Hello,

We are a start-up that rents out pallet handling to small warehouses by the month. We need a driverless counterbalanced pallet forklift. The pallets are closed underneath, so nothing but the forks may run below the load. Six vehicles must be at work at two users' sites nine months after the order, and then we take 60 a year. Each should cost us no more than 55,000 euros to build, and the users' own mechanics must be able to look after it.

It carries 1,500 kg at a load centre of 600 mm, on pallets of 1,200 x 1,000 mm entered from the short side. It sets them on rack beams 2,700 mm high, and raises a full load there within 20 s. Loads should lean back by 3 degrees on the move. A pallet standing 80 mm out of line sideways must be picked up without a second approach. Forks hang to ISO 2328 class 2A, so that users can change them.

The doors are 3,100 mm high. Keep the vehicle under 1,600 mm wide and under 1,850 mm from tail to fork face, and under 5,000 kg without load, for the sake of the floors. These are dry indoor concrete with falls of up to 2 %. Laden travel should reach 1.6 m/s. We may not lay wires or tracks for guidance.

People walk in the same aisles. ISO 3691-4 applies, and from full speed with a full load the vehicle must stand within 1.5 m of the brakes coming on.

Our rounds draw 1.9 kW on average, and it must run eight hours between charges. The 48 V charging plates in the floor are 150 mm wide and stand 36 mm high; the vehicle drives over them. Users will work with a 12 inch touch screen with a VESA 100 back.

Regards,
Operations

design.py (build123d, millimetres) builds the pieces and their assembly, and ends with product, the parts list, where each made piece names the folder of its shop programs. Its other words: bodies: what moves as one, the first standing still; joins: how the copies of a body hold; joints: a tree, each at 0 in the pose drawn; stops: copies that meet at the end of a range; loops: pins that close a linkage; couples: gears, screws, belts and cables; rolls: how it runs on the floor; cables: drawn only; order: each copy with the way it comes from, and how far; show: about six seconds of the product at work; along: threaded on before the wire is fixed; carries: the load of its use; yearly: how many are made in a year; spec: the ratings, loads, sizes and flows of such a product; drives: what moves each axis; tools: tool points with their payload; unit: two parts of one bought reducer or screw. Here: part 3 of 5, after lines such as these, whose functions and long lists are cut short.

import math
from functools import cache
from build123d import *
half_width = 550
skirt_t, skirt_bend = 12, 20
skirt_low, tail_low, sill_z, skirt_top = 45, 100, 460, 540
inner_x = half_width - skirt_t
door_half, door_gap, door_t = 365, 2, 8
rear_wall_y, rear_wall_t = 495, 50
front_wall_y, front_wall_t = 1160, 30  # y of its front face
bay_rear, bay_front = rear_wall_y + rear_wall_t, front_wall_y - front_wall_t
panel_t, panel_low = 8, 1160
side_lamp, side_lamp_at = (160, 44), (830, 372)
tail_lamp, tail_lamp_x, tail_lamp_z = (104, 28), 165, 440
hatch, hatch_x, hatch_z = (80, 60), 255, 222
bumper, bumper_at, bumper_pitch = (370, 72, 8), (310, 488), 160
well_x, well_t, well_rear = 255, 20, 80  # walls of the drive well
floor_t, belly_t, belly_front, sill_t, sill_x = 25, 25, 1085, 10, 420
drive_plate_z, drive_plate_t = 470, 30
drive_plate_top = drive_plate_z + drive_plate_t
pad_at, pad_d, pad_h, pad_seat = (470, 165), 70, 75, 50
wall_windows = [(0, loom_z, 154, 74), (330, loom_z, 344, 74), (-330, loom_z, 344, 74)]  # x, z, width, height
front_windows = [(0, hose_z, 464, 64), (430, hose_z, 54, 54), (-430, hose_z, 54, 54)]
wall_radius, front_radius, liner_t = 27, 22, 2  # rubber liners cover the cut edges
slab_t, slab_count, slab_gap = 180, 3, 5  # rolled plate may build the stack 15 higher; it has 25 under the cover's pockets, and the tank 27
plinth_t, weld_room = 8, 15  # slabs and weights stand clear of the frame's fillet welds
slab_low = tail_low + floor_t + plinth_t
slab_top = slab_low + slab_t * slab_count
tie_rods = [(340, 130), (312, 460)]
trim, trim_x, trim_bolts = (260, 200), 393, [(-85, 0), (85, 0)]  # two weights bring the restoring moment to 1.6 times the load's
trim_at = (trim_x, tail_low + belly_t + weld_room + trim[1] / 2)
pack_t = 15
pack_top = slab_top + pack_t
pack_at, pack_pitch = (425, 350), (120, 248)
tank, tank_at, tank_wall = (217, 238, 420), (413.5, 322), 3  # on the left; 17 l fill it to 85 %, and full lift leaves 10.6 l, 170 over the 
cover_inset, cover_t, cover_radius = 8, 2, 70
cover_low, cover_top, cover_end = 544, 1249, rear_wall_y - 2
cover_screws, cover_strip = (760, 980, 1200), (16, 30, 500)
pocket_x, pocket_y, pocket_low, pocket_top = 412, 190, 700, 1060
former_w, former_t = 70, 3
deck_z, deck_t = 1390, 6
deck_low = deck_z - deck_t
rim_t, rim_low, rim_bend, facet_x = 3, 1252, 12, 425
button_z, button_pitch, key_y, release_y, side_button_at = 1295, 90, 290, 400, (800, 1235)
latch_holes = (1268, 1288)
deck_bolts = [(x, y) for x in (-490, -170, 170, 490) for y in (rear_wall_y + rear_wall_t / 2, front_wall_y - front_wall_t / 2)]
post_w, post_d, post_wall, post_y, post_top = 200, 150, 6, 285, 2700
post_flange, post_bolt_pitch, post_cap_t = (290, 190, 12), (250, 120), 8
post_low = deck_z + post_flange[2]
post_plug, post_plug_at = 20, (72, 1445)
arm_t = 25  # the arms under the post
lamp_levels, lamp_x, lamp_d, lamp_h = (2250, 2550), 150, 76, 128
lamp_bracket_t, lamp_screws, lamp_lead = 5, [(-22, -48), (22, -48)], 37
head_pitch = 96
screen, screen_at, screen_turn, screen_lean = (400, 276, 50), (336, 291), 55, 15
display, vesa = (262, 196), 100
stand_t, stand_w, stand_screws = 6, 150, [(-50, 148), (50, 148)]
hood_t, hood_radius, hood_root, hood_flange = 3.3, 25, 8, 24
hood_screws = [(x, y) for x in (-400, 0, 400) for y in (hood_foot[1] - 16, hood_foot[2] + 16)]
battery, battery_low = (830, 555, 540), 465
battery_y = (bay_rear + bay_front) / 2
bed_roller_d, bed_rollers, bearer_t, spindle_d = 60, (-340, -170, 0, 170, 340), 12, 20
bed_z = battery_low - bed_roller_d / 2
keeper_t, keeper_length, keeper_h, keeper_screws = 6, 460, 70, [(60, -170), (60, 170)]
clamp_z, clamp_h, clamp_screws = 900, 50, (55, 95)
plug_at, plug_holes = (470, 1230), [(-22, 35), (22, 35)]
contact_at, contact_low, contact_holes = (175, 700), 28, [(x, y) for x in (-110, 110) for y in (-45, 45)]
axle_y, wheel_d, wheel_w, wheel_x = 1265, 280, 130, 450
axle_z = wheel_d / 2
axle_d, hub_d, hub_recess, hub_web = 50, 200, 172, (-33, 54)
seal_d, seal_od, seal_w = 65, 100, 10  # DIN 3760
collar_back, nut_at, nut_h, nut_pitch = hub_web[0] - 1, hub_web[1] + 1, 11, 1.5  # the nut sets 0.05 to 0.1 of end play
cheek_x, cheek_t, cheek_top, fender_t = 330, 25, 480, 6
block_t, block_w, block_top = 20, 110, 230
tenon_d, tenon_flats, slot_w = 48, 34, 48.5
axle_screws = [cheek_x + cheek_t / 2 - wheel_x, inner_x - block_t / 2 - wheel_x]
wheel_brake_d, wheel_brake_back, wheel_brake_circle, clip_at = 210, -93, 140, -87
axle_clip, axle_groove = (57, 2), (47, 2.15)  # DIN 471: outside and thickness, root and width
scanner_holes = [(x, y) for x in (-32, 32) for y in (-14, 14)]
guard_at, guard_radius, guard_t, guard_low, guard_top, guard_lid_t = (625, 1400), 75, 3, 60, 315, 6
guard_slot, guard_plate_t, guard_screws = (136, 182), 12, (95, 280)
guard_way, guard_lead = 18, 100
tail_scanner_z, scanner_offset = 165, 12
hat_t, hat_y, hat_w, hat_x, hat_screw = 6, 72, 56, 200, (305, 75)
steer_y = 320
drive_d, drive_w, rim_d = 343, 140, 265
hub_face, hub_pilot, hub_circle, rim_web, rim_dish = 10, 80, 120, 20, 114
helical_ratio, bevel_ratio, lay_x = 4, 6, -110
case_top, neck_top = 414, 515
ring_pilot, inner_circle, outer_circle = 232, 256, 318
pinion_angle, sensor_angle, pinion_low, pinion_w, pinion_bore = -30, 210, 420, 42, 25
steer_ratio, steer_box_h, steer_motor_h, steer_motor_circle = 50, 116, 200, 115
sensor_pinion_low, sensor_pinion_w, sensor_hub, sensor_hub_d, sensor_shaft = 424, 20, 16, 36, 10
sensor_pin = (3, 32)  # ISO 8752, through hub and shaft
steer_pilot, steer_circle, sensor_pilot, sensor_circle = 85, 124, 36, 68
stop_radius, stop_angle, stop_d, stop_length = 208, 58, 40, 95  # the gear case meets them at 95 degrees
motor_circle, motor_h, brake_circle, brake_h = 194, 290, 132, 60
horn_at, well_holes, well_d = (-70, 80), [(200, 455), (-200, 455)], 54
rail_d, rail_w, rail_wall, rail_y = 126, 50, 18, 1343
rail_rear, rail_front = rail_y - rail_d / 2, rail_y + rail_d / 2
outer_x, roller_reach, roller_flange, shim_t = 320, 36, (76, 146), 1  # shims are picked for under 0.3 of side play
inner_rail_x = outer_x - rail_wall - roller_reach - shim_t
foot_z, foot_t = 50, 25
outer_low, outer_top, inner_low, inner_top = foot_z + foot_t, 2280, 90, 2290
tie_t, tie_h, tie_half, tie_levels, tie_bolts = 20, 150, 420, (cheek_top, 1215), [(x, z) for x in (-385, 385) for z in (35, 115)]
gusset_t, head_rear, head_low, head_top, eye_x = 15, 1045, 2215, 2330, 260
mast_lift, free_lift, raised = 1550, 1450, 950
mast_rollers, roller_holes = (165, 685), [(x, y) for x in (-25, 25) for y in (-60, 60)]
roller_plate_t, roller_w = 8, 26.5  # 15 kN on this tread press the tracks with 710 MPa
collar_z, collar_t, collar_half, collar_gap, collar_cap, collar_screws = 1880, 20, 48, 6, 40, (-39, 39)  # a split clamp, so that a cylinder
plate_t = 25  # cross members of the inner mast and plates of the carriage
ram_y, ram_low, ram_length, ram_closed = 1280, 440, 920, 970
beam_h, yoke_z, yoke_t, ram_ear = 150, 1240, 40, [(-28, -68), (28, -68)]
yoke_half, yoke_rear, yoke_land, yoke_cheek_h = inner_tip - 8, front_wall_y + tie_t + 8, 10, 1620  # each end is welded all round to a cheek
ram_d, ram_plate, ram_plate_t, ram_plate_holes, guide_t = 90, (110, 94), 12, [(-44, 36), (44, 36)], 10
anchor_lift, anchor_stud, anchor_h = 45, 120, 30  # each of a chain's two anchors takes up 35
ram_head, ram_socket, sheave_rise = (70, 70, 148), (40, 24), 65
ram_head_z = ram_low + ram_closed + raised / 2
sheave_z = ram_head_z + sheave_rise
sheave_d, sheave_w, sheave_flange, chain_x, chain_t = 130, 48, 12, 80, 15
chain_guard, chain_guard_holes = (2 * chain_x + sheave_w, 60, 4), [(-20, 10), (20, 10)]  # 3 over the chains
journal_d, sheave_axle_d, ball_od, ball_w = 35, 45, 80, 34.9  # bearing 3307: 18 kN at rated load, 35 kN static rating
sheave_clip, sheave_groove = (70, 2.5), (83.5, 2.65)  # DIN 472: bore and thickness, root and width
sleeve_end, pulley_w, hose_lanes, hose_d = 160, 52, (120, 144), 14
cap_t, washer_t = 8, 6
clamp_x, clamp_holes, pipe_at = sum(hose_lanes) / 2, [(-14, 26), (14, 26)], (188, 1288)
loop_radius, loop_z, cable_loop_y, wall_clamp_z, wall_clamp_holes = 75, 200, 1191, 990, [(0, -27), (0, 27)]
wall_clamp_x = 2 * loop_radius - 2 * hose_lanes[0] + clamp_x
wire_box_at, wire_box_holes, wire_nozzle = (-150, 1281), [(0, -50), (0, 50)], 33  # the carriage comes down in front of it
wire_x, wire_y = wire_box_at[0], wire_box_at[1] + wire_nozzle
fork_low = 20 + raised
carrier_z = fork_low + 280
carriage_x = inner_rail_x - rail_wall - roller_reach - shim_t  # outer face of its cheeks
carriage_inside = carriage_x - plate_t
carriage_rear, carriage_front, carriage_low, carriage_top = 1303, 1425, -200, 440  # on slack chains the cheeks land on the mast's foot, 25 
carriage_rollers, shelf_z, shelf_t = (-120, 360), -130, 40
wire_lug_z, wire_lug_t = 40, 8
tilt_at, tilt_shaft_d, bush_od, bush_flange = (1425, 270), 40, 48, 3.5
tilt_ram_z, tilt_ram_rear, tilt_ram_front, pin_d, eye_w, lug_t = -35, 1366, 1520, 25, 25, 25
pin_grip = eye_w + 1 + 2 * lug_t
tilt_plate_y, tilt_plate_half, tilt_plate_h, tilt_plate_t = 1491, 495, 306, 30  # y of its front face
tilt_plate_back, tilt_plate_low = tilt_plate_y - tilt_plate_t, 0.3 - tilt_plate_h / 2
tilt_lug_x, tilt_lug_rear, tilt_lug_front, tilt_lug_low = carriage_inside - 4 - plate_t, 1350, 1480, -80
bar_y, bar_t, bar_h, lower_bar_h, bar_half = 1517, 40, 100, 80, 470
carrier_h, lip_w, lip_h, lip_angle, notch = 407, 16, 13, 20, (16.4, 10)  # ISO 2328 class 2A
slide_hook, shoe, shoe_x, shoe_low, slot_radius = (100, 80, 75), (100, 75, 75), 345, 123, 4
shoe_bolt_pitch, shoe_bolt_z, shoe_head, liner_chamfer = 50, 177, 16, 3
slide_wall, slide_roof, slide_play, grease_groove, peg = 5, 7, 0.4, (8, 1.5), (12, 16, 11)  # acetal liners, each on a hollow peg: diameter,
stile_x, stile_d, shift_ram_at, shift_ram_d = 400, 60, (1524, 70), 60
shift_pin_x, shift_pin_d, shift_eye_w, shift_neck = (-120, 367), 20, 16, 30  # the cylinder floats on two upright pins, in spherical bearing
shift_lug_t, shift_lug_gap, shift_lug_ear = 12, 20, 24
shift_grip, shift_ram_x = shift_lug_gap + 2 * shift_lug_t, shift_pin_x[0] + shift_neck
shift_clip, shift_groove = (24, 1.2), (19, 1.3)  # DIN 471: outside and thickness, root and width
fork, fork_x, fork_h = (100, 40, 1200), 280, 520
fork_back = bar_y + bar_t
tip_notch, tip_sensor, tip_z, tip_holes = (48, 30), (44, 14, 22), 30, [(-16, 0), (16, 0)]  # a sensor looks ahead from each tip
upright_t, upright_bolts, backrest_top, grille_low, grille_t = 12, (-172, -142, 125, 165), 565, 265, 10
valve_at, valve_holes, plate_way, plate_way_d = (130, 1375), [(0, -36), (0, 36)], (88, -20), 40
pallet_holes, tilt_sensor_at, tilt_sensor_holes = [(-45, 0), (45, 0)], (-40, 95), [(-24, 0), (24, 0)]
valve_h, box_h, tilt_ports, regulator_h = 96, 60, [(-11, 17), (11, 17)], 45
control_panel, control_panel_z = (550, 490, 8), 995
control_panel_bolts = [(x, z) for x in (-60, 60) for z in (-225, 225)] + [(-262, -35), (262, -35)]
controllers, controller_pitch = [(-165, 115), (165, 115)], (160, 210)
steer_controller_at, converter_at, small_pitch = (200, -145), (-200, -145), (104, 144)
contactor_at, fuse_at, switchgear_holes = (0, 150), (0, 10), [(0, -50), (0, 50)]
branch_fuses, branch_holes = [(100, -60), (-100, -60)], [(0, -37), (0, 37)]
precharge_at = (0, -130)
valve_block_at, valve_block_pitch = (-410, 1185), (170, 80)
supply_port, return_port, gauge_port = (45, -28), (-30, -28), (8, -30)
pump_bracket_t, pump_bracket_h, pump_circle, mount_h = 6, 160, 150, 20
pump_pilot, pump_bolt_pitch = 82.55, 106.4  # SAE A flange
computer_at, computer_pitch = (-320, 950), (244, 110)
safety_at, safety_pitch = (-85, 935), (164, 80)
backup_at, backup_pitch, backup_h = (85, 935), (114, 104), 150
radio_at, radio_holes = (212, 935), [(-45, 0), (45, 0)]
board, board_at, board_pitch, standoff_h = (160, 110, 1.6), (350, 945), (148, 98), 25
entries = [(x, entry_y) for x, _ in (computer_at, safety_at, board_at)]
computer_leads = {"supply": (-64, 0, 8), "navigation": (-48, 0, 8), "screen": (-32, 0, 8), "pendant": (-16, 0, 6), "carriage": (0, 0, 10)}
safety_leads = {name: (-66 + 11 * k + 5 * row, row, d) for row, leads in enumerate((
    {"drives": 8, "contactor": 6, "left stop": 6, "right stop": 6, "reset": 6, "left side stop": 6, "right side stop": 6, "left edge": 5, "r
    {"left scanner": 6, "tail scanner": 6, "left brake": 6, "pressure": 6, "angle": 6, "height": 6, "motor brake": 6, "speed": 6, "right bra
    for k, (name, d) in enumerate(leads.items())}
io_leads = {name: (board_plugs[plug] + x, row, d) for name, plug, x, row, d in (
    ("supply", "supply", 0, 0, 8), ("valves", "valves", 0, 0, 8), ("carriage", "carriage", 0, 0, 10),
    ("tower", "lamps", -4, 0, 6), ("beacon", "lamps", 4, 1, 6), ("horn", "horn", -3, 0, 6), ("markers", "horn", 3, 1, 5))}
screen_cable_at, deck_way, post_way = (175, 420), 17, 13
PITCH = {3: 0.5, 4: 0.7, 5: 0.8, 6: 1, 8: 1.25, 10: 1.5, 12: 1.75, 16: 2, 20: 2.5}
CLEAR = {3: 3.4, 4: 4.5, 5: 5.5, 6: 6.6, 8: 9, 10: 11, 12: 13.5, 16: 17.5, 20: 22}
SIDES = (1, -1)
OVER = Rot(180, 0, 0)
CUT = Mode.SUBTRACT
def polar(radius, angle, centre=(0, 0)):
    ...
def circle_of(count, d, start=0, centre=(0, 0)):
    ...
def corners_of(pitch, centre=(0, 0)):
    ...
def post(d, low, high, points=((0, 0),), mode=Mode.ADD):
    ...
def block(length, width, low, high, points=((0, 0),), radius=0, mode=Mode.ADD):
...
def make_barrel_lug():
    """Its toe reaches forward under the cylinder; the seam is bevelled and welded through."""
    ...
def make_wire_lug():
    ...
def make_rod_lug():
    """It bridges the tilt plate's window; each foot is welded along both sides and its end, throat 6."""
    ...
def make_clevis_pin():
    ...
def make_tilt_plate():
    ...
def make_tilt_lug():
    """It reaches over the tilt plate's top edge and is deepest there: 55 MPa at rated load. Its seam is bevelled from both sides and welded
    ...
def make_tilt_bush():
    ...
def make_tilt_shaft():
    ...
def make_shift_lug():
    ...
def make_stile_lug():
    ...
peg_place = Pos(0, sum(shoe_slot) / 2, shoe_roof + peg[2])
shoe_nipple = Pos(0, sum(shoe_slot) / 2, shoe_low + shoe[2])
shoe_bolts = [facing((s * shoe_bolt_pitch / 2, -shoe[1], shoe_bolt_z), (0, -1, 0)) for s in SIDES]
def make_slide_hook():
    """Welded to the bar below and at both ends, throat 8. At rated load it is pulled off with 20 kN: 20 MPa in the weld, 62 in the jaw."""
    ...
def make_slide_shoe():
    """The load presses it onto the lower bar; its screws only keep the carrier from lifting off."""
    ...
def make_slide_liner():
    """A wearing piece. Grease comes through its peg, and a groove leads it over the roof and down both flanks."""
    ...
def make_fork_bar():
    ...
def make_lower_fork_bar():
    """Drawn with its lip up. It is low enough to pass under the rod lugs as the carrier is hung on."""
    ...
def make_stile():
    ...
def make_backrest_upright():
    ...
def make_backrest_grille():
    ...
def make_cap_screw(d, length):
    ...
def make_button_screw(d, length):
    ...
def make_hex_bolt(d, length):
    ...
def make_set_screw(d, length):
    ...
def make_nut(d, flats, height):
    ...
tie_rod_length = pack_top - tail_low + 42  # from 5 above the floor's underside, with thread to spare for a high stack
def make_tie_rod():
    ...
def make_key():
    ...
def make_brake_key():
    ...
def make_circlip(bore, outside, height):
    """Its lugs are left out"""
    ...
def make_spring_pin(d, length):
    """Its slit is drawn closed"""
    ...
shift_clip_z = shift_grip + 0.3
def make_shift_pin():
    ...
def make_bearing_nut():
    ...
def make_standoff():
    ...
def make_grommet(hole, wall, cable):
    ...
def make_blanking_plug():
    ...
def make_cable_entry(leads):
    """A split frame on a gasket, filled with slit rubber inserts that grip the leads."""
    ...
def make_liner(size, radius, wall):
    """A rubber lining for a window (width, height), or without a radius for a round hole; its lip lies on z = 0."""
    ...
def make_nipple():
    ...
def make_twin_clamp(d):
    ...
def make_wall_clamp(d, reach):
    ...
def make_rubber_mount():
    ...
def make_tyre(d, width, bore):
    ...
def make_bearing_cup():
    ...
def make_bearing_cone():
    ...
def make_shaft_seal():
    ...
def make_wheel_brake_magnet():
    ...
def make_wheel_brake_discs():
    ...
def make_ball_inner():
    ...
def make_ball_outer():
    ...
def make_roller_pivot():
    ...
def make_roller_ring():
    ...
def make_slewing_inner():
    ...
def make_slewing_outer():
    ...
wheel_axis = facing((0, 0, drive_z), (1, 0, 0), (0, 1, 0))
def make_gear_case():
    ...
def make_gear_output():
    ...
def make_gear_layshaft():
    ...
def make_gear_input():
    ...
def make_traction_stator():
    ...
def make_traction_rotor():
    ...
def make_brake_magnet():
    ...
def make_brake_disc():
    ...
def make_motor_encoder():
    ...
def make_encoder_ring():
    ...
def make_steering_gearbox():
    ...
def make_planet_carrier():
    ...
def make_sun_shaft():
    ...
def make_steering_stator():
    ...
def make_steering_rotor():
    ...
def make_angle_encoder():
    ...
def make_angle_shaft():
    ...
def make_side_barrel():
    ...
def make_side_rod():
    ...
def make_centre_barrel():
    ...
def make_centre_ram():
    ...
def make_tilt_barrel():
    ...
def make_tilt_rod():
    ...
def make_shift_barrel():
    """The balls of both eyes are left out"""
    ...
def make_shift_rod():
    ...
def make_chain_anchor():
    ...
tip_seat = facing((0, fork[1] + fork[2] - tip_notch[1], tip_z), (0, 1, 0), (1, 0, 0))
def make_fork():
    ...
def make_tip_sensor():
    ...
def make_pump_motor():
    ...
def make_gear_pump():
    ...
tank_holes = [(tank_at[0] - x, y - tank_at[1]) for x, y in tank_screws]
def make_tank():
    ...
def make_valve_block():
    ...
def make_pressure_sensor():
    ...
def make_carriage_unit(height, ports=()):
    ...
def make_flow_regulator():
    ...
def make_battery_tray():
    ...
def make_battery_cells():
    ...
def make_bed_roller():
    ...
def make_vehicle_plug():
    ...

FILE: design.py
def make_battery_plug():
    with BuildPart() as part:
        block(58, 30, 6, 27, [(0, -19)])
        block(44, 5, 5.2, 27.8, [(0, -11)])  # detent
        block(70, 62, 1, 33, [(0, -65)], radius=4)
    return part.part


def make_charging_contact():
    height = tail_low - contact_low
    with BuildPart() as part:
        block(250, 120, 0, 12, radius=8)
        block(190, 110, 12, height - 22, radius=8)
        block(60, 100, height - 22, height, [(-45, 0), (45, 0)], radius=10)  # they spring back by 12
        chamfer(part.edges().group_by(Axis.Z)[-1], 9)
        post(CLEAR[8], 0, 12, contact_holes, CUT)
    return part.part


def housing(pitch, height, d=5):
    """A unit on a base plate with four screws."""
    block(pitch[0] + 16, pitch[1] + 16, 0, 6, radius=5)
    block(pitch[0] - 14, pitch[1] + 10, 6, height, radius=8)
    post(CLEAR[d], 0, 6, corners_of(pitch), CUT)


controller_h, small_h = 62, 48
phase_studs, supply_studs = [(x, -80) for x in (-45, 0, 45)], [(-40, 80), (40, 80)]


def make_motor_controller():
    with BuildPart() as part:
        housing(controller_pitch, controller_h)
        post(18, controller_h, controller_h + 14, phase_studs + supply_studs)
        block(70, 26, controller_h, controller_h + 14, radius=4)
    return part.part


def make_steering_controller():
    with BuildPart() as part:
        housing(small_pitch, small_h)
        block(60, 22, small_h, small_h + 12, [(0, y) for y in (-50, 0, 50)], radius=3)
    return part.part


def make_converter():
    with BuildPart() as part:
        housing(small_pitch, small_h)
        block(3, 90, small_h, small_h + 14, [(x, 0) for x in range(-36, 37, 12)])
        block(44, 18, small_h, small_h + 12, [(0, y) for y in (-62, 62)], radius=3)
    return part.part


def make_contactor():
    with BuildPart() as part:
        block(50, 118, 0, 6, radius=5)
        post(62, 6, 60)
        block(66, 74, 60, 92, radius=5)
        post(14, 92, 106, [(0, -22), (0, 22)])
        post(CLEAR[5], 0, 6, switchgear_holes, CUT)
    return part.part


def make_main_fuse():
    with BuildPart() as part:
        block(42, 118, 0, 6, radius=5)
        block(38, 84, 6, 30, radius=4)
        block(24, 30, 30, 40)
        post(14, 30, 48, [(0, -30), (0, 30)])
        post(CLEAR[5], 0, 6, switchgear_holes, CUT)
    return part.part


def make_branch_fuse():
    with BuildPart() as part:
        block(30, 90, 0, 6, radius=5)
        block(26, 56, 6, 30, radius=4)
        post(CLEAR[5], 0, 6, branch_holes, CUT)
    return part.part


def make_precharge_resistor():
    with BuildPart() as part:
        block(48, 90, 0, 6, radius=5)
        block(30, 56, 6, 28, radius=2)
        block(3, 56, 24, 28, [(x, 0) for x in (-9, -3, 3, 9)], mode=CUT)
        post(CLEAR[5], 0, 6, branch_holes, CUT)
    return part.part


def make_computer():
    with BuildPart() as part:
        housing(computer_pitch, 62)
        block(4, 100, 62, 76, [(x, 0) for x in range(-100, 101, 20)])
        block(150, 16, 36, 56, [(0, -64)], radius=3)
    return part.part


def make_safety_controller():
    with BuildPart() as part:
        housing(safety_pitch, 100)
        block(2, 100, 90, 100, [(x, 0) for x in (-45, -15, 15, 45)], mode=CUT)
        block(140, 16, 36, 76, [(0, -49)], radius=3)
    return part.part


def make_backup_supply():
    with BuildPart() as part:
        housing(backup_pitch, backup_h)
        block(60, 16, 36, 56, [(0, -61)], radius=3)
    return part.part


def make_radio():
    with BuildPart() as part:
        block(106, 60, 0, 6, radius=5)
        block(74, 90, 6, 56, radius=6)
        post(10, 56, 170, [(-22, -25), (22, -25)])
        post(CLEAR[5], 0, 6, radio_holes, CUT)
    return part.part


def make_horn():
    with BuildPart() as part:
        turned((0, -16), (4, -16), (4, 0), (18, 0), (22, 24), (45, 28), (45, 44, 5), (15, 50), (0, 50))
    return part.part


def make_safety_scanner():
    with BuildPart() as part:
        block(90, 90, 0, 65, [(0, scanner_offset)], radius=14)
        turned((0, 65), (34, 65), (42, 114), (43, 114), (43, 122, 3), (0, 122), at=Pos(0, scanner_offset))
        post(6, 0, 12, scanner_holes, CUT)
    return part.part


def make_navigation_scanner():
    with BuildPart() as part:
        block(head_pitch + 18, head_pitch + 18, 0, 6, radius=9)
        turned((0, 6), (52, 6), (52, 34), (46, 36), (44, 64), (50, 64), (50, 78, 6), (0, 78))
        post(CLEAR[6], 0, 6, circle_of(4, head_pitch * math.sqrt(2), 45), CUT)
    return part.part


def lens(low, domed):
    r = lamp_d / 2
    ribs = [corner for z in range(low + 20, low + lamp_h - 30, 18) for corner in ((r - 2, z), (r, z + 4), (r - 2, z + 8))]
    turned((0, low), (r, low), (r, low + 14), (r - 2, low + 14), *ribs, (r - 2, low + lamp_h, 22 if domed else 2), (0, low + lamp_h))


def make_lamp(domed):
    with BuildPart() as part:
        lens(0, domed)
        post(16, -16, 0)
    return part.part


def make_red_lamp():
    with BuildPart() as part:
        lens(lamp_h, True)
    return part.part


def make_oval_lamp(size, wall):
    with BuildPart() as part:
        with BuildSketch():
            SlotOverall(size[0] + 0.6, size[1] + 0.6)
        extrude(amount=-wall)
        with BuildSketch():
            SlotOverall(size[0] - 2, size[1] - 2)
        extrude(amount=-26)
        with BuildSketch():
            SlotOverall(size[0] + 8, size[1] + 8)
        extrude(amount=5)
        fillet(part.edges().group_by(Axis.Z)[-1], 3)
    return part.part


def make_screen():
    width, height, depth = screen
    with BuildPart() as part:
        block(width, height, 0, depth, radius=14)
        fillet(part.edges().group_by(Axis.Z)[-1], 5)
        block(*display, depth - 4, depth, [(4, 10)], mode=CUT)
        post(22, depth, depth + 4, [(32 - width / 2, y) for y in (-45, 70)])
        block(width - 50, 5, depth - 2, depth, [(0, 34 - height / 2)], mode=CUT)
        post(5, 0, 12, corners_of((vesa, vesa)), CUT)
    return part.part


def make_display():
    with BuildPart() as part:
        block(*display, screen[2] - 4, screen[2] - 1, [(4, 10)])
    return part.part


def button_body():
    turned((0, -48), (10, -48), (10, -22), (11, -22), (11, 0), (15, 0), (15, 6), (0, 6))


def make_stop_button():
    with BuildPart() as part:
        button_body()
        turned((0, 6), (9, 6), (9, 14), (20, 14), (20, 24, 7), (0, 24))
    return part.part


def make_reset_button():
    with BuildPart() as part:
        button_body()
        turned((0, 6), (14, 6), (14, 14, 4), (0, 14))
    return part.part


def make_key_switch():
    with BuildPart() as part:
        button_body()
        block(44, 10, 6, 24, radius=4)
    return part.part


def make_release_switch():
    """Its key is kept by the service staff."""
    with BuildPart() as part:
        button_body()
        turned((0, 6), (13, 6), (12, 8), (0, 8))
        block(9, 2.5, 2, 8, mode=CUT)
    return part.part


def make_cover_latch():
    with BuildPart() as part:
        block(24, 68, 0, 4, [(0, -14)], radius=5)
        block(20, 30, 4, 12, [(0, -32)], radius=4)
        block(20, 18, -cover_inset, 0, [(0, -39)])
        post(CLEAR[3], 0, 4, [(0, -10), (0, 10)], CUT)
    return part.part


def make_side_bumper():
    length, height, t = bumper
    with BuildPart() as part:
        block(length, height, 0, t, radius=4)
        block(length, 16, 4, t, mode=CUT)
        post(CLEAR[6], 0, t, bumper_holes, CUT)
    return part.part


def make_pendant_socket():
    with BuildPart() as part:
        block(76, 58, 0, 6, [(-18, 0)], radius=4)
        turned((0, 6), (17, 6), (17, 32), (13, 32), (13, 16), (0, 16), at=Pos(-26, 0))
        post(CLEAR[5], 0, 6, [(0, -20), (0, 20)], CUT)
    return part.part


def make_wire_encoder():
    with BuildPart() as part:
        block(60, 120, 0, 6, radius=6)
        block(60, 80, 6, 86, radius=10)
        post(12, 86, 98, [(0, wire_nozzle)])
        post(CLEAR[6], 0, 6, wire_box_holes, CUT)
    return part.part


def make_pallet_sensor():
    with BuildPart() as part:
        block(110, 56, 0, 6, radius=6)
        block(66, 104, 6, 36, [(0, 24)], radius=6)  # reaches down to the pallet's deck boards
        post(CLEAR[6], 0, 6, pallet_holes, CUT)
    return part.part


def make_inclinometer():
    with BuildPart() as part:
        block(62, 36, 0, 6, radius=5)
        block(34, 36, 6, 20, radius=4)
        post(CLEAR[5], 0, 6, tilt_sensor_holes, CUT)
    return part.part


# Where the pieces stand

steer_axis = Pos(0, steer_y, 0)
drive_axle = steer_axis * wheel_axis
motor_foot = steer_axis * Pos(0, 0, neck_top)
brake_foot = motor_foot * Pos(0, 0, motor_h)
encoder_foot = brake_foot * Pos(0, 0, brake_h)
steer_foot, sensor_foot = Pos(*pinion_at, drive_plate_top), Pos(*sensor_at, drive_plate_top)
steer_motor_foot = steer_foot * Pos(0, 0, steer_box_h)
pinion_place = Pos(*pinion_at, pinion_low) * Rot(0, 0, pinion_angle + 180)
sensor_place = Pos(*sensor_at, sensor_pinion_low) * Rot(0, 0, sensor_angle + 180)
load_wheels = [outward(s, wheel_x, axle_y, axle_z) for s in SIDES]
taper_seats = [wheel * Pos(0, 0, z) * turn for wheel in load_wheels for z, turn in zip(cup_shoulders, (OVER, Location()))]
seal_seats = [wheel * Pos(0, 0, z) * turn * Pos(0, 0, -seal_w) for wheel in load_wheels for z, turn in zip(hub_web, (OVER, Location()))]
half_turns = [Rot(0, 0, 0), Rot(0, 0, 180)]
guards = [Pos(s * guard_at[0], guard_at[1], 0) * turn for s, turn in zip(SIDES, half_turns)]
bridge_top = Pos(0, hat_y, tail_scanner_z) * OVER
scanner_feet = [guard * Pos(0, 0, guard_low + guard_lid_t) * guard_scanner for guard in guards] + [bridge_top]
pads = [Pos(s * pad_at[0], pad_at[1], tail_low) * OVER for s in SIDES]
rod_points = [(s * x, y) for s in SIDES for x, y in tie_rods]
trims = [across(bay_rear + slab_t) * Pos(s * trim_at[0], trim_at[1]) for s in SIDES]
keepers = [Pos(s * battery[0] / 2, battery_y, sill_z) * turn for s, turn in zip(SIDES, half_turns)]
clamps = [across(bay_front) * Pos(s * battery[0] / 2, clamp_z) * turn for s, turn in zip(SIDES, half_turns)]
battery_foot, plug_foot = Pos(0, battery_y, battery_low), across(bay_front) * Pos(*plug_at)
contact_foot = Pos(*contact_at, tail_low) * OVER
socket_foot = across(well_rear) * Pos(well_x + well_t / 2, hatch_z)
bumpers = [outward(s, half_width, *bumper_at) for s in SIDES]
side_buttons = [outward(s, half_width, *side_button_at) for s in SIDES]
latch_foot = on_tail(0, sum(latch_holes) / 2)
deck_top = Pos(0, 0, deck_z)
lamp_brackets = [Pos(post_w / 2, post_y, z) for z in lamp_levels]
lamp_feet = [Pos(lamp_x, post_y, z) for z in lamp_levels]
head_foot = Pos(0, post_y, post_top + post_cap_t)
screen_place = screen_foot * screen_back
panel_back = across(rear_wall_y, control_panel_z)
panel_face = panel_back * Pos(0, 0, control_panel[2])
valve_foot = across(rear_wall_y) * Pos(*valve_block_at)
gauge_foot = valve_foot * Pos(*gauge_port, 75)
tank_foot, pump_feet = Pos(-tank_at[0], tank_at[1], pack_top), Pos(*pack_at, pack_top + mount_h)
pump_face = pump_feet * Pos(0, 0, pump_bracket_h)
board_foot = Pos(*board_at, deck_z + standoff_h)

carrier = Pos(0, 0, carrier_z)
shims = [outward(s, inner_rail_x, rail_y, z) for s in SIDES for z in mast_rollers] + [outward(s, carriage_x, rail_y, carrier_z + z) for s in SIDES for z in carriage_rollers]
rollers = [shim * Pos(0, 0, shim_t) for shim in shims]
ram_foot, head_place = Pos(0, ram_y, ram_low), Pos(0, ram_y, ram_head_z)
axle_ends = [outward(s, 0, ram_y, sheave_z) for s in SIDES]
yoke_top, shelf_top = yoke_z + yoke_t, carrier_z + shelf_z + shelf_t
sheaves = [end * Pos(0, 0, chain_x) for end in axle_ends]
anchors = [(Pos(s * chain_x, y, z), t) for y, z, t in ((rear_strand, yoke_top, yoke_t), (front_strand, shelf_top, shelf_t)) for s in SIDES]
tilt_y, tilt_z = tilt_at[0], carrier_z + tilt_at[1]
tilt_ram = facing((0, tilt_ram_rear, carrier_z + tilt_ram_z), (0, 1, 0), (1, 0, 0))
clevis_pins = [outward(1, -pin_grip / 2, y, carrier_z + tilt_ram_z) for y in (tilt_ram_rear, tilt_ram_front)]
shift_y, shift_z = shift_ram_at[0], carrier_z + shift_ram_at[1]
shift_ram = facing((shift_ram_x, shift_y, shift_z), (1, 0, 0), (0, 0, 1))
shift_lugs = [Pos(0, 0, shift_z + z) for z in (-shift_grip / 2, shift_lug_gap / 2)]
shift_pins = [Pos(x, shift_y, shift_z - shift_grip / 2) for x in shift_pin_x]
bars = [carrier * Pos(0, bar_y, 0) * Rot(0, turn, 0) for turn in (0, 180)]
shoes = [bar * Pos(s * shoe_x, 0, 0) for bar in bars for s in SIDES]
forks = [Pos(s * fork_x, fork_back, fork_low) for s in SIDES]
carriage_units = [Pos(s * valve_at[0], valve_at[1], shelf_top) for s in SIDES]
pallet_foot = facing((0, fork_back, carrier_z + (lower_bar_h - carrier_h) / 2), (0, 1, 0), (1, 0, 0))
tip_feet = [place * tip_seat for place in forks]
regulators = on(carriage_units[0], tilt_ports, valve_h)
tilt_sensor_foot = carrier * across(tilt_plate_back) * Pos(*tilt_sensor_at)
nipples = [place * shoe_nipple for place in shoes] + [facing((s * (tilt_lug_x + plate_t / 2), tilt_y + ear, tilt_z), (0, 1, 0)) for s in SIDES]
collar_caps = on(Location(), side_rams, collar_z)
clamp_feet = [Pos(s * clamp_x, rear_strand, yoke_top) for s in SIDES]
wall_clamps = [facing((-s * wall_clamp_x, front_wall_y, wall_clamp_z), (0, 1, 0), (-1, 0, 0)) for s in SIDES]
loom_ways = [across(bay_rear) * Pos(x, z) * OVER for x, z, *_ in wall_windows]
front_ways = [across(front_wall_y) * Pos(x, z) * OVER for x, z, *_ in front_windows]


def repeat(piece, places):
    return [place * piece for place in places]


if __name__ == "__main__":
    assembly = Compound(children=[
        across(bay_rear) * make_rear_bulkhead(),  # Rear bulkhead-1
        across(front_wall_y) * make_front_bulkhead(),  # Front bulkhead-1
        Location() * make_right_skirt(),  # Right skirt-1
        Location() * make_left_skirt(),  # Left skirt-1
        *repeat(make_well_wall(), [upright(s, well_x, well_t) for s in SIDES]),  # Well wall
        Pos(0, 0, drive_plate_z) * make_drive_plate(),  # Drive plate-1
        *repeat(make_ballast_floor(), [level(s, tail_low, floor_t) for s in SIDES]),  # Ballast floor
        Pos(0, 0, tail_low) * make_belly_plate(),  # Belly plate-1
        *repeat(make_wheel_cheek(), [upright(s, cheek_x, cheek_t) for s in SIDES]),  # Wheel cheek
        *repeat(make_axle_block(), [upright(s, inner_x - block_t, block_t) for s in SIDES]),  # Axle block
        *repeat(make_fender(), [upright(s, cheek_x + cheek_t, fender_w) for s in SIDES]),  # Fender
        *repeat(make_side_panel(), [upright(s, half_width - panel_t, panel_t) for s in SIDES]),  # Side panel
        *repeat(make_sill(), [level(s, sill_z - sill_t, sill_t) for s in SIDES]),  # Sill
        *repeat(make_roller_bearer(), [across(bay_rear + bearer_t), across(bay_front)]),  # Roller bearer
        *repeat(make_cover_strip(), [outward(s, half_width - cover_inside - cover_strip[0], rear_wall_y - cover_strip[1] / 2, cover_screws[1]) for s in SIDES]),  # Cover strip
        *repeat(make_post_arm(), [upright(s, (post_bolt_pitch[0] - arm_t) / 2, arm_t) for s in SIDES]),  # Post arm
        *repeat(make_steering_stop(), [Pos(*polar(stop_radius, s * stop_angle, (0, steer_y)), drive_plate_z - stop_length) for s in SIDES]),  # Steering stop
        *repeat(make_guard_plate(), [outward(s, half_width, guard_at[1], 0) for s in SIDES]),  # Guard plate
        Location() * make_tail_door(),  # Tail door-1

        *repeat(make_door_hook(), door_hooks),  # Door hook
        *repeat(make_button_screw(8, 20), door_screws),  # Door screw
        *repeat(make_oval_lamp(tail_lamp, door_t), tail_lamps),  # Tail lamp
        *repeat(make_oval_lamp(side_lamp, skirt_t), [outward(s, half_width, *side_lamp_at) for s in SIDES]),  # Side lamp
        *repeat(make_side_bumper(), bumpers),  # Side bumper
        *repeat(make_button_screw(6, 16), [p for b in bumpers for p in on(b, bumper_holes, 4)]),  # Bumper screw
        *repeat(make_tip_pad(), pads),  # Tip pad
        *repeat(make_cap_screw(16, 70), [pad * Pos(0, 0, pad_seat) for pad in pads]),  # Pad screw
        socket_foot * make_pendant_socket(),  # Pendant socket-1
        *repeat(make_cap_screw(5, 16), on(socket_foot, [(0, -20), (0, 20)], 6)),  # Socket screw

        *repeat(make_ballast_plinth(), [level(s, slab_low - plinth_t, plinth_t) for s in SIDES]),  # Ballast plinth
        *repeat(make_ballast_slab(), [level(s, slab_low + k * slab_t, slab_t) for s in SIDES for k in range(slab_count)]),  # Ballast slab
        *repeat(make_pack_plate(), [level(s, slab_top, pack_t) for s in SIDES]),  # Pack plate
        *repeat(make_tie_rod(), on(Location(), rod_points, tail_low + 5 + tie_rod_length)),  # Tie rod
        *repeat(make_nut(20, 30, 18), on(Location(), rod_points, pack_top)),  # Tie rod nut
        *repeat(make_trim_weight(), trims),  # Trim weight
        *repeat(make_cap_screw(16, 200), [p for weight in trims for p in under(weight, trim_bolts)]),  # Trim screw

        *repeat(make_load_hub(), load_wheels),  # Load hub
        *repeat(make_tyre(wheel_d, wheel_w, hub_d), load_wheels),  # Load tyre
        *repeat(make_bearing_cup(), taper_seats),  # Wheel bearing cup
        *repeat(make_bearing_cone(), taper_seats),  # Wheel bearing cone
        *repeat(make_shaft_seal(), seal_seats),  # Wheel seal
        *repeat(make_load_axle(), load_wheels),  # Load axle
        *repeat(make_seal_sleeve(), load_wheels),  # Seal sleeve
        *repeat(make_bearing_nut(), [wheel * Pos(0, 0, nut_at) for wheel in load_wheels]),  # Axle nut
        *repeat(make_brake_key(), [wheel * brake_key_place for wheel in load_wheels]),  # Brake key
        *repeat(make_wheel_brake_magnet(), load_wheels),  # Wheel brake magnet
        *repeat(make_wheel_brake_discs(), load_wheels),  # Wheel brake discs
        *repeat(make_circlip(axle_groove[0], *axle_clip), [wheel * Pos(0, 0, clip_at - axle_clip[1]) for wheel in load_wheels]),  # Axle circlip
        *repeat(make_cap_screw(10, 100), [p for wheel in load_wheels for p in on(wheel, circle_of(4, wheel_brake_circle, 45), hub_web[1])]),  # Wheel brake screw
        *repeat(make_cap_screw(10, 55), [wheel * facing((0, -tenon_flats / 2, z), (0, -1, 0)) for wheel in load_wheels for z in axle_screws]),  # Axle screw

        steer_axis * make_slewing_inner(),  # Slewing bearing inner ring-1
        steer_axis * make_slewing_outer(),  # Slewing bearing gear ring-1
        *repeat(make_cap_screw(12, 55), on(steer_axis, circle_of(8, inner_circle, 22.5), drive_plate_top)),  # Inner ring screw
        *repeat(make_cap_screw(12, 50), on(steer_axis, circle_of(8, outer_circle, 22.5), 449)),  # Gear ring screw
        steer_axis * make_gear_case(),  # Gear case-1
        steer_axis * make_gear_input(),  # Gearbox input pinion-1
        steer_axis * Pos(lay_x, 0, 0) * make_gear_layshaft(),  # Gearbox layshaft-1
        drive_axle * make_gear_output(),  # Gearbox output hub-1
        drive_axle * make_drive_rim(),  # Drive rim-1
        drive_axle * make_tyre(drive_d, drive_w, rim_d),  # Drive tyre-1
        *repeat(make_cap_screw(12, 40), on(drive_axle, circle_of(6, hub_circle), hub_face + rim_web)),  # Wheel screw
        motor_foot * make_traction_stator(),  # Traction motor stator-1
        motor_foot * make_traction_rotor(),  # Traction motor rotor-1
        *repeat(make_cap_screw(10, 35), on(motor_foot, circle_of(4, motor_circle, 45), 14)),  # Traction motor screw
        brake_foot * make_brake_magnet(),  # Brake magnet-1
        brake_foot * make_brake_disc(),  # Brake disc-1
        *repeat(make_cap_screw(8, 80), on(brake_foot, circle_of(3, brake_circle), brake_h)),  # Brake screw
        encoder_foot * make_motor_encoder(),  # Motor encoder-1
        encoder_foot * make_encoder_ring(),  # Encoder ring-1
        *repeat(make_cap_screw(4, 10), on(encoder_foot, circle_of(2, 70, 90), 3)),  # Encoder screw
        steer_foot * make_steering_gearbox(),  # Steering gearbox-1
        steer_foot * Rot(0, 0, pinion_angle + 180) * make_planet_carrier(),  # Steering gearbox carrier-1
        steer_foot * make_sun_shaft(),  # Steering gearbox sun-1
        *repeat(make_cap_screw(8, 30), on(steer_foot, circle_of(4, steer_circle, 45), 12)),  # Gearbox screw
        steer_motor_foot * make_steering_stator(),  # Steering motor stator-1
        steer_motor_foot * make_steering_rotor(),  # Steering motor rotor-1
        *repeat(make_cap_screw(6, 20), on(steer_motor_foot, circle_of(4, steer_motor_circle), 10)),  # Steering motor screw
        pinion_place * make_steering_pinion(),  # Steering pinion-1
        pinion_place * Pos(pinion_bore / 2 - 0.5, 0, 5) * make_key(),  # Pinion key-1
        *repeat(make_end_washer(), [pinion_place * OVER] + [pin * Pos(0, 0, pin_grip + 0.3) for pin in clevis_pins]),  # End washer
        *repeat(make_cap_screw(10, 25), [pinion_place * OVER * Pos(0, 0, washer_t)] + [pin * Pos(0, 0, pin_grip + 0.3 + washer_t) for pin in clevis_pins] + [end * Pos(0, 0, sleeve_end + cap_t) for end in axle_ends]),  # End screw
        sensor_foot * make_angle_encoder(),  # Steering angle encoder-1
        sensor_foot * make_angle_shaft(),  # Steering angle encoder shaft-1
        *repeat(make_cap_screw(5, 16), on(sensor_foot, circle_of(4, sensor_circle, 45), 6)),  # Angle encoder screw
        sensor_place * make_sensor_pinion(),  # Sensor pinion-1
        sensor_place * sensor_pin_way * Pos(0, 0, -sensor_pin[1] / 2) * make_spring_pin(*sensor_pin),  # Pinion pin-1
        Pos(*horn_at, drive_plate_top) * make_horn(),  # Horn-1

        Location() * make_scanner_bridge(),  # Scanner bridge-1
        *repeat(make_button_screw(8, 25), under(Location(), [(s * hat_screw[0], hat_screw[1]) for s in SIDES], tail_low - hat_t)),  # Bridge screw
        *repeat(make_scanner_guard(), guards),  # Scanner guard
        *repeat(make_guard_lid(), [guard * Pos(0, 0, guard_top - guard_lid_t) for guard in guards]),  # Guard lid
        *repeat(make_guard_floor(), [guard * Pos(0, 0, guard_low) for guard in guards]),  # Guard floor
        *repeat(make_button_screw(5, 12), [guard * hole for guard in guards for hole in guard_holes]),  # Guard screw
        *repeat(make_safety_scanner(), scanner_feet),  # Safety scanner
        *repeat(make_button_screw(6, 16), [p for foot in scanner_feet for p in under(foot, scanner_holes, -guard_lid_t)]),  # Scanner screw

        *repeat(make_bed_roller(), [across(battery_y, bed_z) * Pos(x, 0) for x in bed_rollers]),  # Bed roller
        battery_foot * make_battery_tray(),  # Battery tray-1
        battery_foot * make_battery_cells(),  # Battery cells-1
        *repeat(make_battery_keeper(), keepers),  # Battery keeper
        *repeat(make_cap_screw(10, 16), [p for keeper in keepers for p in on(keeper, keeper_screws, keeper_t)]),  # Keeper screw
        *repeat(make_battery_clamp(), clamps),  # Battery clamp
        *repeat(make_button_screw(8, 25), [clamp * Pos(x, 0, keeper_t) for clamp in clamps for x in clamp_screws]),  # Clamp screw
        plug_foot * make_vehicle_plug(),  # Vehicle plug-1
        plug_foot * make_battery_plug(),  # Battery plug-1
        *repeat(make_cap_screw(6, 45), on(plug_foot, plug_holes, 33)),  # Plug screw
        contact_foot * make_charging_contact(),  # Charging contact-1
        *repeat(make_cap_screw(8, 25), on(contact_foot, contact_holes, 12)),  # Contact screw

        panel_back * make_control_panel(),  # Control panel-1
        *repeat(make_cap_screw(8, 25), on(panel_face, control_panel_bolts)),  # Panel screw
        *repeat(make_motor_controller(), on(panel_face, controllers)),  # Motor controller
        panel_face * Pos(*steer_controller_at) * make_steering_controller(),  # Steering controller-1
        panel_face * Pos(*converter_at) * make_converter(),  # Converter-1
        panel_face * Pos(*contactor_at) * make_contactor(),  # Main contactor-1
        panel_face * Pos(*fuse_at) * make_main_fuse(),  # Main fuse-1
        panel_face * Pos(*branch_fuses[0]) * make_branch_fuse(),  # Steering fuse-1
        panel_face * Pos(*branch_fuses[1]) * make_branch_fuse(),  # Control fuse-1
        panel_face * Pos(*precharge_at) * make_precharge_resistor(),  # Precharge resistor-1
        *repeat(make_cap_screw(5, 12), on(panel_face, controller_holes + switchgear_screws, 6)),  # Controller screw
        *repeat(make_rubber_mount(), on(Location(), corners_of(pack_pitch, pack_at), pack_top)),  # Rubber mount
        pump_feet * make_pump_bracket(),  # Pump bracket-1
        *repeat(make_cap_screw(8, 16), on(pump_feet, corners_of(pack_pitch), pump_bracket_t) + on(tank_foot, tank_holes, 6)),  # Foot screw
        pump_face * make_pump_motor(),  # Pump motor-1
        *repeat(make_cap_screw(8, 16), under(pump_face, circle_of(4, pump_circle, 45), -pump_bracket_t)),  # Pump motor screw
        pump_face * make_gear_pump(),  # Gear pump-1
        *repeat(make_cap_screw(10, 35), under(pump_face, circle_of(2, pump_bolt_pitch, 90), -14)),  # Pump screw
        tank_foot * make_tank(),  # Oil tank-1
        valve_foot * make_valve_block(),  # Valve block-1
        *repeat(make_cap_screw(8, 25), on(valve_foot, corners_of(valve_block_pitch), 10)),  # Valve block screw
        gauge_foot * make_pressure_sensor(),  # Lift pressure sensor-1

        Location() * make_cover(),  # Cover-1
        Pos(0, 0, cover_top - former_t) * make_cover_former(),  # Cover former-1
        *repeat(make_pocket_wall(), [level(s, pocket_low, pocket_top - pocket_low) for s in SIDES]),  # Pocket wall
        *repeat(make_pocket_lid(), [level(s, z, cover_t) for s in SIDES for z in (pocket_low - cover_t, pocket_top)]),  # Pocket lid
        *repeat(make_button_screw(6, 16), cover_holes),  # Cover screw
        latch_foot * make_cover_latch(),  # Cover latch-1
        *repeat(make_cap_screw(3, 8), on(latch_foot, [(0, -10), (0, 10)], 4)),  # Latch screw
        Pos(0, 0, deck_low) * make_deck(),  # Deck-1
        Location() * make_rim(),  # Rim-1
        *repeat(make_button_screw(10, 25), on(deck_top, deck_bolts)),  # Deck screw
        *repeat(make_stop_button(), rim_buttons + side_buttons),  # Emergency stop button
        reset_place * make_reset_button(),  # Reset button-1
        key_place * make_key_switch(),  # Key switch-1
        release_place * make_release_switch(),  # Brake release switch-1
        *repeat(make_nut(22, 28, 5), [p * Pos(0, 0, -rim_t - 5) for p in rim_switches] + [p * Pos(0, 0, -panel_t - 5) for p in side_buttons]),  # Button nut
        deck_top * make_hood(),  # Hood-1
        *repeat(make_button_screw(5, 10), on(deck_top, hood_screws, hood_t)),  # Hood screw
        deck_top * Pos(*computer_at) * make_computer(),  # Vehicle computer-1
        deck_top * Pos(*safety_at) * make_safety_controller(),  # Safety controller-1
        deck_top * Pos(*backup_at) * make_backup_supply(),  # Backup supply-1
        deck_top * Pos(*radio_at) * make_radio(),  # Radio-1
        *repeat(make_cap_screw(5, 12), on(deck_top, deck_unit_holes, 6)),  # Unit screw
        *repeat(make_standoff(), on(deck_top, corners_of(board_pitch, board_at))),  # Standoff
        board_foot * make_io_board(),  # IO board-1
        *repeat(make_cap_screw(3, 8), on(board_foot, corners_of(board_pitch), board[2])),  # Board screw

        Pos(0, post_y, post_low) * make_post(),  # Post-1
        Pos(0, post_y, deck_z) * make_post_flange(),  # Post flange-1
        Pos(0, post_y, post_top) * make_post_cap(),  # Post cap-1
        *repeat(make_cap_screw(12, 40), on(Location(), post_bolts, post_low)),  # Post screw
        head_foot * make_navigation_scanner(),  # Navigation scanner-1
        *repeat(make_button_screw(6, 16), on(head_foot, corners_of((head_pitch, head_pitch)), 6)),  # Head screw
        *repeat(make_lamp_bracket(), lamp_brackets),  # Lamp bracket
        *repeat(make_button_screw(6, 12), [p for b in lamp_brackets for p in on(b * outward(1, lamp_bracket_t, 0, 0), lamp_screws)]),  # Lamp bracket screw
        *repeat(make_grommet(post_way, post_wall + lamp_bracket_t, 6), [b * outward(1, lamp_bracket_t, 0, -lamp_lead) for b in lamp_brackets]),  # Post grommet
        deck_top * Pos(*screen_cable_at) * make_grommet(deck_way, deck_t, 8),  # Deck grommet-1
        *repeat(make_grommet(guard_way, guard_plate_t, 6), [outward(s, half_width + guard_plate_t, guard_at[1], guard_lead) for s in SIDES]),  # Guard grommet
        loom_ways[0] * make_liner(wall_windows[0][2:], wall_radius, rear_wall_t),  # Signal window liner-1
        *repeat(make_liner(wall_windows[1][2:], wall_radius, rear_wall_t), loom_ways[1:]),  # Power window liner
        front_ways[0] * make_liner(front_windows[0][2:], front_radius, front_wall_t),  # Hose window liner-1
        *repeat(make_liner(front_windows[1][2:], front_radius, front_wall_t), front_ways[1:]),  # Scanner window liner
        *repeat(make_liner(well_d, 0, drive_plate_t), on(Location(), well_holes, drive_plate_top)),  # Well liner
        Pos(*entries[0], deck_low) * make_cable_entry(computer_leads),  # Computer cable entry-1
        Pos(*entries[1], deck_low) * make_cable_entry(safety_leads),  # Safety cable entry-1
        Pos(*entries[2], deck_low) * make_cable_entry(io_leads),  # Board cable entry-1
        *repeat(make_cap_screw(5, 12), under(Location(), entry_holes, deck_low - 7)),  # Entry screw
        across(post_y - post_d / 2) * Pos(*post_plug_at) * make_blanking_plug(),  # Post plug-1
        lamp_feet[0] * make_lamp(False),  # Amber lamp-1
        lamp_feet[0] * make_red_lamp(),  # Red lamp-1
        lamp_feet[1] * make_lamp(True),  # Beacon-1
        *repeat(make_nut(16, 24, 8), [foot * Pos(0, 0, -lamp_bracket_t - 8) for foot in lamp_feet]),  # Lamp nut
        screen_foot * make_screen_stand(),  # Screen stand-1
        *repeat(make_button_screw(6, 12), stand_bolts),  # Stand screw
        screen_place * make_screen(),  # Screen-1
        screen_place * make_display(),  # Display-1
        *repeat(make_cap_screw(5, 12), under(screen_place, corners_of((vesa, vesa)), -stand_t)),  # Screen screw

        *repeat(make_outer_rail(), [Pos(s * outer_x, rail_y, outer_low) * Rot(0, 0, s * 90) for s in SIDES]),  # Outer rail
        Pos(0, 0, foot_z) * make_mast_foot(),  # Mast foot-1
        *repeat(make_mast_tie(), [across(front_wall_y + tie_t, z) for z in tie_levels]),  # Mast tie
        *repeat(make_mast_bracket(), [Pos(0, 0, z) * upright(s, outer_x, tie_t) for z in tie_levels for s in SIDES]),  # Mast bracket
        *repeat(make_head_gusset(), [upright(s, outer_x, gusset_t) for s in SIDES]),  # Head gusset
        across(head_rear + tie_t) * make_head_tie(),  # Head tie-1
        *repeat(make_ram_collar(), [level(s, collar_z, collar_t) for s in SIDES]),  # Ram collar
        *repeat(make_collar_cap(), collar_caps),  # Collar cap
        *repeat(make_cap_screw(8, 60), [cap * screw for cap in collar_caps for screw in cap_screws]),  # Collar screw
        *repeat(make_hex_bolt(20, 50), [facing((x, front_wall_y + tie_t, low + z), (0, 1, 0)) for low in tie_levels for x, z in tie_bolts]),  # Mast bolt
        *repeat(make_side_barrel(), on(Location(), side_rams, outer_low)),  # Mast cylinder barrel
        *repeat(make_side_rod(), on(Location(), side_rams, outer_low)),  # Mast cylinder rod
        *repeat(make_cap_screw(12, 45), under(Location(), side_rams, foot_z)),  # Barrel screw
        *repeat(make_cap_screw(16, 50), on(Location(), side_rams, inner_top + plate_t)),  # Rod screw
        Pos(*wire_box_at, outer_low) * make_wire_encoder(),  # Draw-wire encoder-1
        *repeat(make_cap_screw(6, 16), on(Pos(*wire_box_at, outer_low), wire_box_holes, 6)),  # Wire encoder screw

        *repeat(make_inner_rail(), [Pos(s * inner_rail_x, rail_y, inner_low) * Rot(0, 0, s * 90) for s in SIDES]),  # Inner rail
        Pos(0, 0, inner_top) * make_inner_head(),  # Inner head-1
        across(rail_rear + rail_wall, ram_low - plate_t - beam_h) * make_inner_beam(),  # Inner beam-1
        ram_foot * Pos(0, 0, -plate_t) * make_ram_seat(),  # Ram seat-1
        Pos(0, 0, yoke_z) * make_chain_yoke(),  # Chain yoke-1
        *repeat(make_yoke_cheek(), [Pos(0, 0, yoke_z + yoke_t / 2) * upright(s, yoke_half, plate_t) for s in SIDES]),  # Yoke cheek
        *repeat(make_roller_shim(), shims),  # Roller shim
        *repeat(make_roller_pivot(), rollers),  # Mast roller pivot
        *repeat(make_roller_ring(), rollers),  # Mast roller
        *repeat(make_cap_screw(12, 25), [p for roller in rollers for p in on(roller, roller_holes, roller_plate_t)]),  # Roller screw
        ram_foot * make_centre_barrel(),  # Free-lift cylinder barrel-1
        ram_foot * Pos(0, 0, raised / 2) * make_centre_ram(),  # Free-lift cylinder rod-1
        *repeat(make_cap_screw(8, 30), on(ram_foot, ram_plate_holes, ram_plate_t)),  # Ram foot screw
        Pos(0, ram_y, yoke_top) * make_barrel_guide(),  # Barrel guide-1
        *repeat(make_cap_screw(10, 35), on(Pos(0, ram_y, yoke_top), ram_ear, guide_t)),  # Ear screw
        head_place * make_ram_head(),  # Ram head-1
        *repeat(make_set_screw(8, 12), [head_place * place * Pos(0, 0, 12) for place in ram_set_screws]),  # Ram set screw
        head_place * Pos(0, 0, ram_head[2]) * make_chain_guard(),  # Chain guard-1
        *repeat(make_button_screw(8, 16), on(head_place, chain_guard_holes, ram_head[2] + chain_guard[2])),  # Chain guard screw
        axle_ends[0] * make_sheave_axle(),  # Sheave axle-1
        *repeat(make_chain_sheave(), sheaves),  # Chain sheave
        *repeat(make_ball_inner(), sheaves),  # Sheave bearing inner ring
        *repeat(make_ball_outer(), sheaves),  # Sheave bearing outer ring
        *repeat(make_circlip(sheave_clip[0], sheave_groove[0], sheave_clip[1]), [sheave * Pos(0, 0, ball_w / 2) for sheave in sheaves]),  # Sheave circlip
        *repeat(make_pulley_sleeve(), axle_ends),  # Pulley sleeve
        *repeat(make_hose_pulley(), axle_ends),  # Hose pulley
        *repeat(make_axle_cap(), [end * Pos(0, 0, sleeve_end) for end in axle_ends]),  # Axle cap
        *repeat(make_chain_anchor(), [place * Pos(0, 0, anchor_lift) for place, t in anchors]),  # Chain anchor
        *repeat(make_nut(20, 30, 18), [place * Pos(0, 0, -t - 18) for place, t in anchors]),  # Anchor nut
        *repeat(make_nut(20, 30, 10), [place * Pos(0, 0, -t - 28) for place, t in anchors] + [place for place, t in anchors]),  # Anchor lock nut
        clamp_feet[0] * make_twin_clamp(hose_d),  # Hose clamp-1
        clamp_feet[1] * make_twin_clamp(10),  # Cable clamp-1
        wall_clamps[0] * make_wall_clamp(hose_d, rear_strand - front_wall_y),  # Hose wall clamp-1
        wall_clamps[1] * make_wall_clamp(10, cable_loop_y - front_wall_y),  # Cable wall clamp-1
        *repeat(make_cap_screw(6, 16), [p for feet, at in ((clamp_feet, clamp_holes), (wall_clamps, wall_clamp_holes)) for foot in feet for p in on(foot, at, 6)]),  # Twin clamp screw

        *repeat(make_carriage_cheek(), [carrier * upright(s, carriage_inside, plate_t) for s in SIDES]),  # Carriage cheek
        carrier * Pos(0, 0, shelf_z) * make_carriage_shelf(),  # Carriage shelf-1
        carrier * across(carriage_front) * make_carriage_tie(),  # Carriage tie-1
        *repeat(make_barrel_lug(), [carrier * upright(s, pin_grip / 2 - lug_t, lug_t) for s in SIDES]),  # Barrel lug
        across(wire_y + wire_lug_t / 2, carrier_z + wire_lug_z) * make_wire_lug(),  # Wire lug-1
        carriage_units[0] * make_carriage_unit(valve_h, tilt_ports),  # Carriage valve-1
        *repeat(make_flow_regulator(), regulators),  # Tilt flow regulator
        carriage_units[1] * make_carriage_unit(box_h),  # Junction box-1
        *repeat(make_cap_screw(6, 16), [p for unit in carriage_units for p in on(unit, valve_holes, 6)]),  # Carriage unit screw
        outward(1, 0, tilt_y, tilt_z) * make_tilt_shaft(),  # Tilt shaft-1
        *repeat(make_hex_bolt(10, 50), [facing((s * shaft_screw_x, tilt_y + ear, tilt_z), (0, 1, 0)) for s in SIDES]),  # Shaft screw
        tilt_ram * make_tilt_barrel(),  # Tilt cylinder barrel-1
        tilt_ram * make_tilt_rod(),  # Tilt cylinder rod-1
        *repeat(make_clevis_pin(), clevis_pins),  # Clevis pin
        carrier * across(tilt_plate_y) * make_tilt_plate(),  # Tilt plate-1
        *repeat(make_tilt_lug(), [carrier * upright(s, tilt_lug_x, plate_t) for s in SIDES]),  # Tilt lug
        *repeat(make_tilt_bush(), [outward(s, tilt_lug_x + plate_t, tilt_y, tilt_z) * OVER * turn for s, turn in zip(SIDES, half_turns)]),  # Tilt bush
        *repeat(make_liner(plate_way_d, 0, tilt_plate_t), under(carrier * across(tilt_plate_y), [(s * plate_way[0], plate_way[1]) for s in SIDES])),  # Tilt plate liner
        *repeat(make_rod_lug(), [carrier * upright(s, pin_grip / 2 - lug_t, lug_t) for s in SIDES]),  # Rod lug
        *repeat(make_shift_lug(), shift_lugs),  # Shift lug
        tilt_sensor_foot * make_inclinometer(),  # Inclinometer-1
        *repeat(make_cap_screw(5, 16), on(tilt_sensor_foot, tilt_sensor_holes, 6)),  # Inclinometer screw
        shift_ram * make_shift_barrel(),  # Shift cylinder barrel-1
        shift_ram * make_shift_rod(),  # Shift cylinder rod-1
        *repeat(make_shift_pin(), shift_pins),  # Shift pin
        *repeat(make_circlip(shift_groove[0], *shift_clip), [pin * Pos(0, 0, shift_clip_z) for pin in shift_pins]),  # Shift pin circlip
        bars[0] * make_fork_bar(),  # Fork bar-1

        bars[1] * make_lower_fork_bar(),  # Lower fork bar-1
        *repeat(make_stile(), [carrier * Pos(s * (stile_x + bar_t / 2), fork_back - stile_d / 2, 0) for s in SIDES]),  # Stile
        *repeat(make_stile_lug(), shift_lugs),  # Stile lug
        *repeat(make_slide_hook(), shoes[:2]),  # Slide hook
        *repeat(make_slide_shoe(), shoes[2:]),  # Slide shoe
        *repeat(make_slide_liner(), shoes),  # Slide liner
        *repeat(make_spring_pin(*peg[:2]), [place * peg_place * OVER for place in shoes]),  # Liner peg
        *repeat(make_cap_screw(16, 90), [shoe_place * bolt * Pos(0, 0, -shoe_head) for shoe_place in shoes[2:] for bolt in shoe_bolts]),  # Shoe screw
        *repeat(make_nipple(), nipples),  # Grease nipple
        *repeat(make_backrest_upright(), [carrier * upright(s, bar_half, upright_t) for s in SIDES]),  # Backrest upright
        carrier * across(bar_y + grille_t + 4) * make_backrest_grille(),  # Backrest grille-1
        *repeat(make_cap_screw(12, 30), [outward(s, bar_half + upright_t, bar_y + bar_t / 2, carrier_z + z) for s in SIDES for z in upright_bolts]),  # Backrest screw
        *repeat(make_fork(), forks),  # Fork
        *repeat(make_cap_screw(16, 45), [place * Pos(0, -9, fork_h) for place in forks]),  # Fork screw
        *repeat(make_tip_sensor(), tip_feet),  # Fork tip sensor
        *repeat(make_cap_screw(4, 30), [p for foot in tip_feet for p in on(foot, tip_holes, tip_sensor[2])]),  # Tip sensor screw
        pallet_foot * make_pallet_sensor(),  # Pallet sensor-1
        *repeat(make_cap_screw(6, 16), on(pallet_foot, pallet_holes, 6)),  # Pallet sensor screw
    ])


# The product

YELLOW, BLACK, GREY = "#e2e636 paint", "#1b1c1b paint", "#3a3c3d paint"
S235, S355, DC01, C45 = "mild steel S235", "structural steel S355", "steel DC01", "steel C45"
UP, DOWN, FRONT, REAR, RIGHT, LEFT = [0, 0, 1], [0, 0, -1], [0, 1, 0], [0, -1, 0], [1, 0, 0], [-1, 0, 0]


def made(material, finish, names):
    return {name: {"folder": name.lower().replace(" ", "_"), "material": material, "finish": finish} for name in names.split(", ")}


def standard(size, names, finish=None):
    return {name: {"bought": size, **({"finish": finish} if finish else {})} for name in names.split(", ")}


def unit(what, grams, finish, *threads, material="mild steel S235"):
    return {"bought": what, "grams": grams, "finish": finish, "material": material, "threads": [t for row in threads for t in row]}


def thread(d, z0, z1, points=((0, 0),), male=False, pitch=None):
    return [{"male": male, "d": d, "pitch": pitch or PITCH[d], "from": [x, y, z0], "to": [x, y, z1]} for x, y in points]


def each(name, first, last=None):
    """Copies 1 to first, or first to last."""
    return [f"{name}-{k}" for k in (range(first, last + 1) if last else range(1, first + 1))]


def one(names, k=1):
    return [f"{name}-{k}" for name in names.split(", ")]


def put(copies, way=None, travel=100):
    copies = [copies] if isinstance(copies, str) else copies
    return {"put": copies, **({"from": list(way), "travel": travel} if way else {})}


def by_side(name, travel=100, count=1, first=1, inward=False):
    """The right copies come from the right, then the left ones from the left."""
    return [put(each(name, first + k * count, first + (k + 1) * count - 1), [-s if inward else s, 0, 0], travel) for k, s in enumerate(SIDES)]
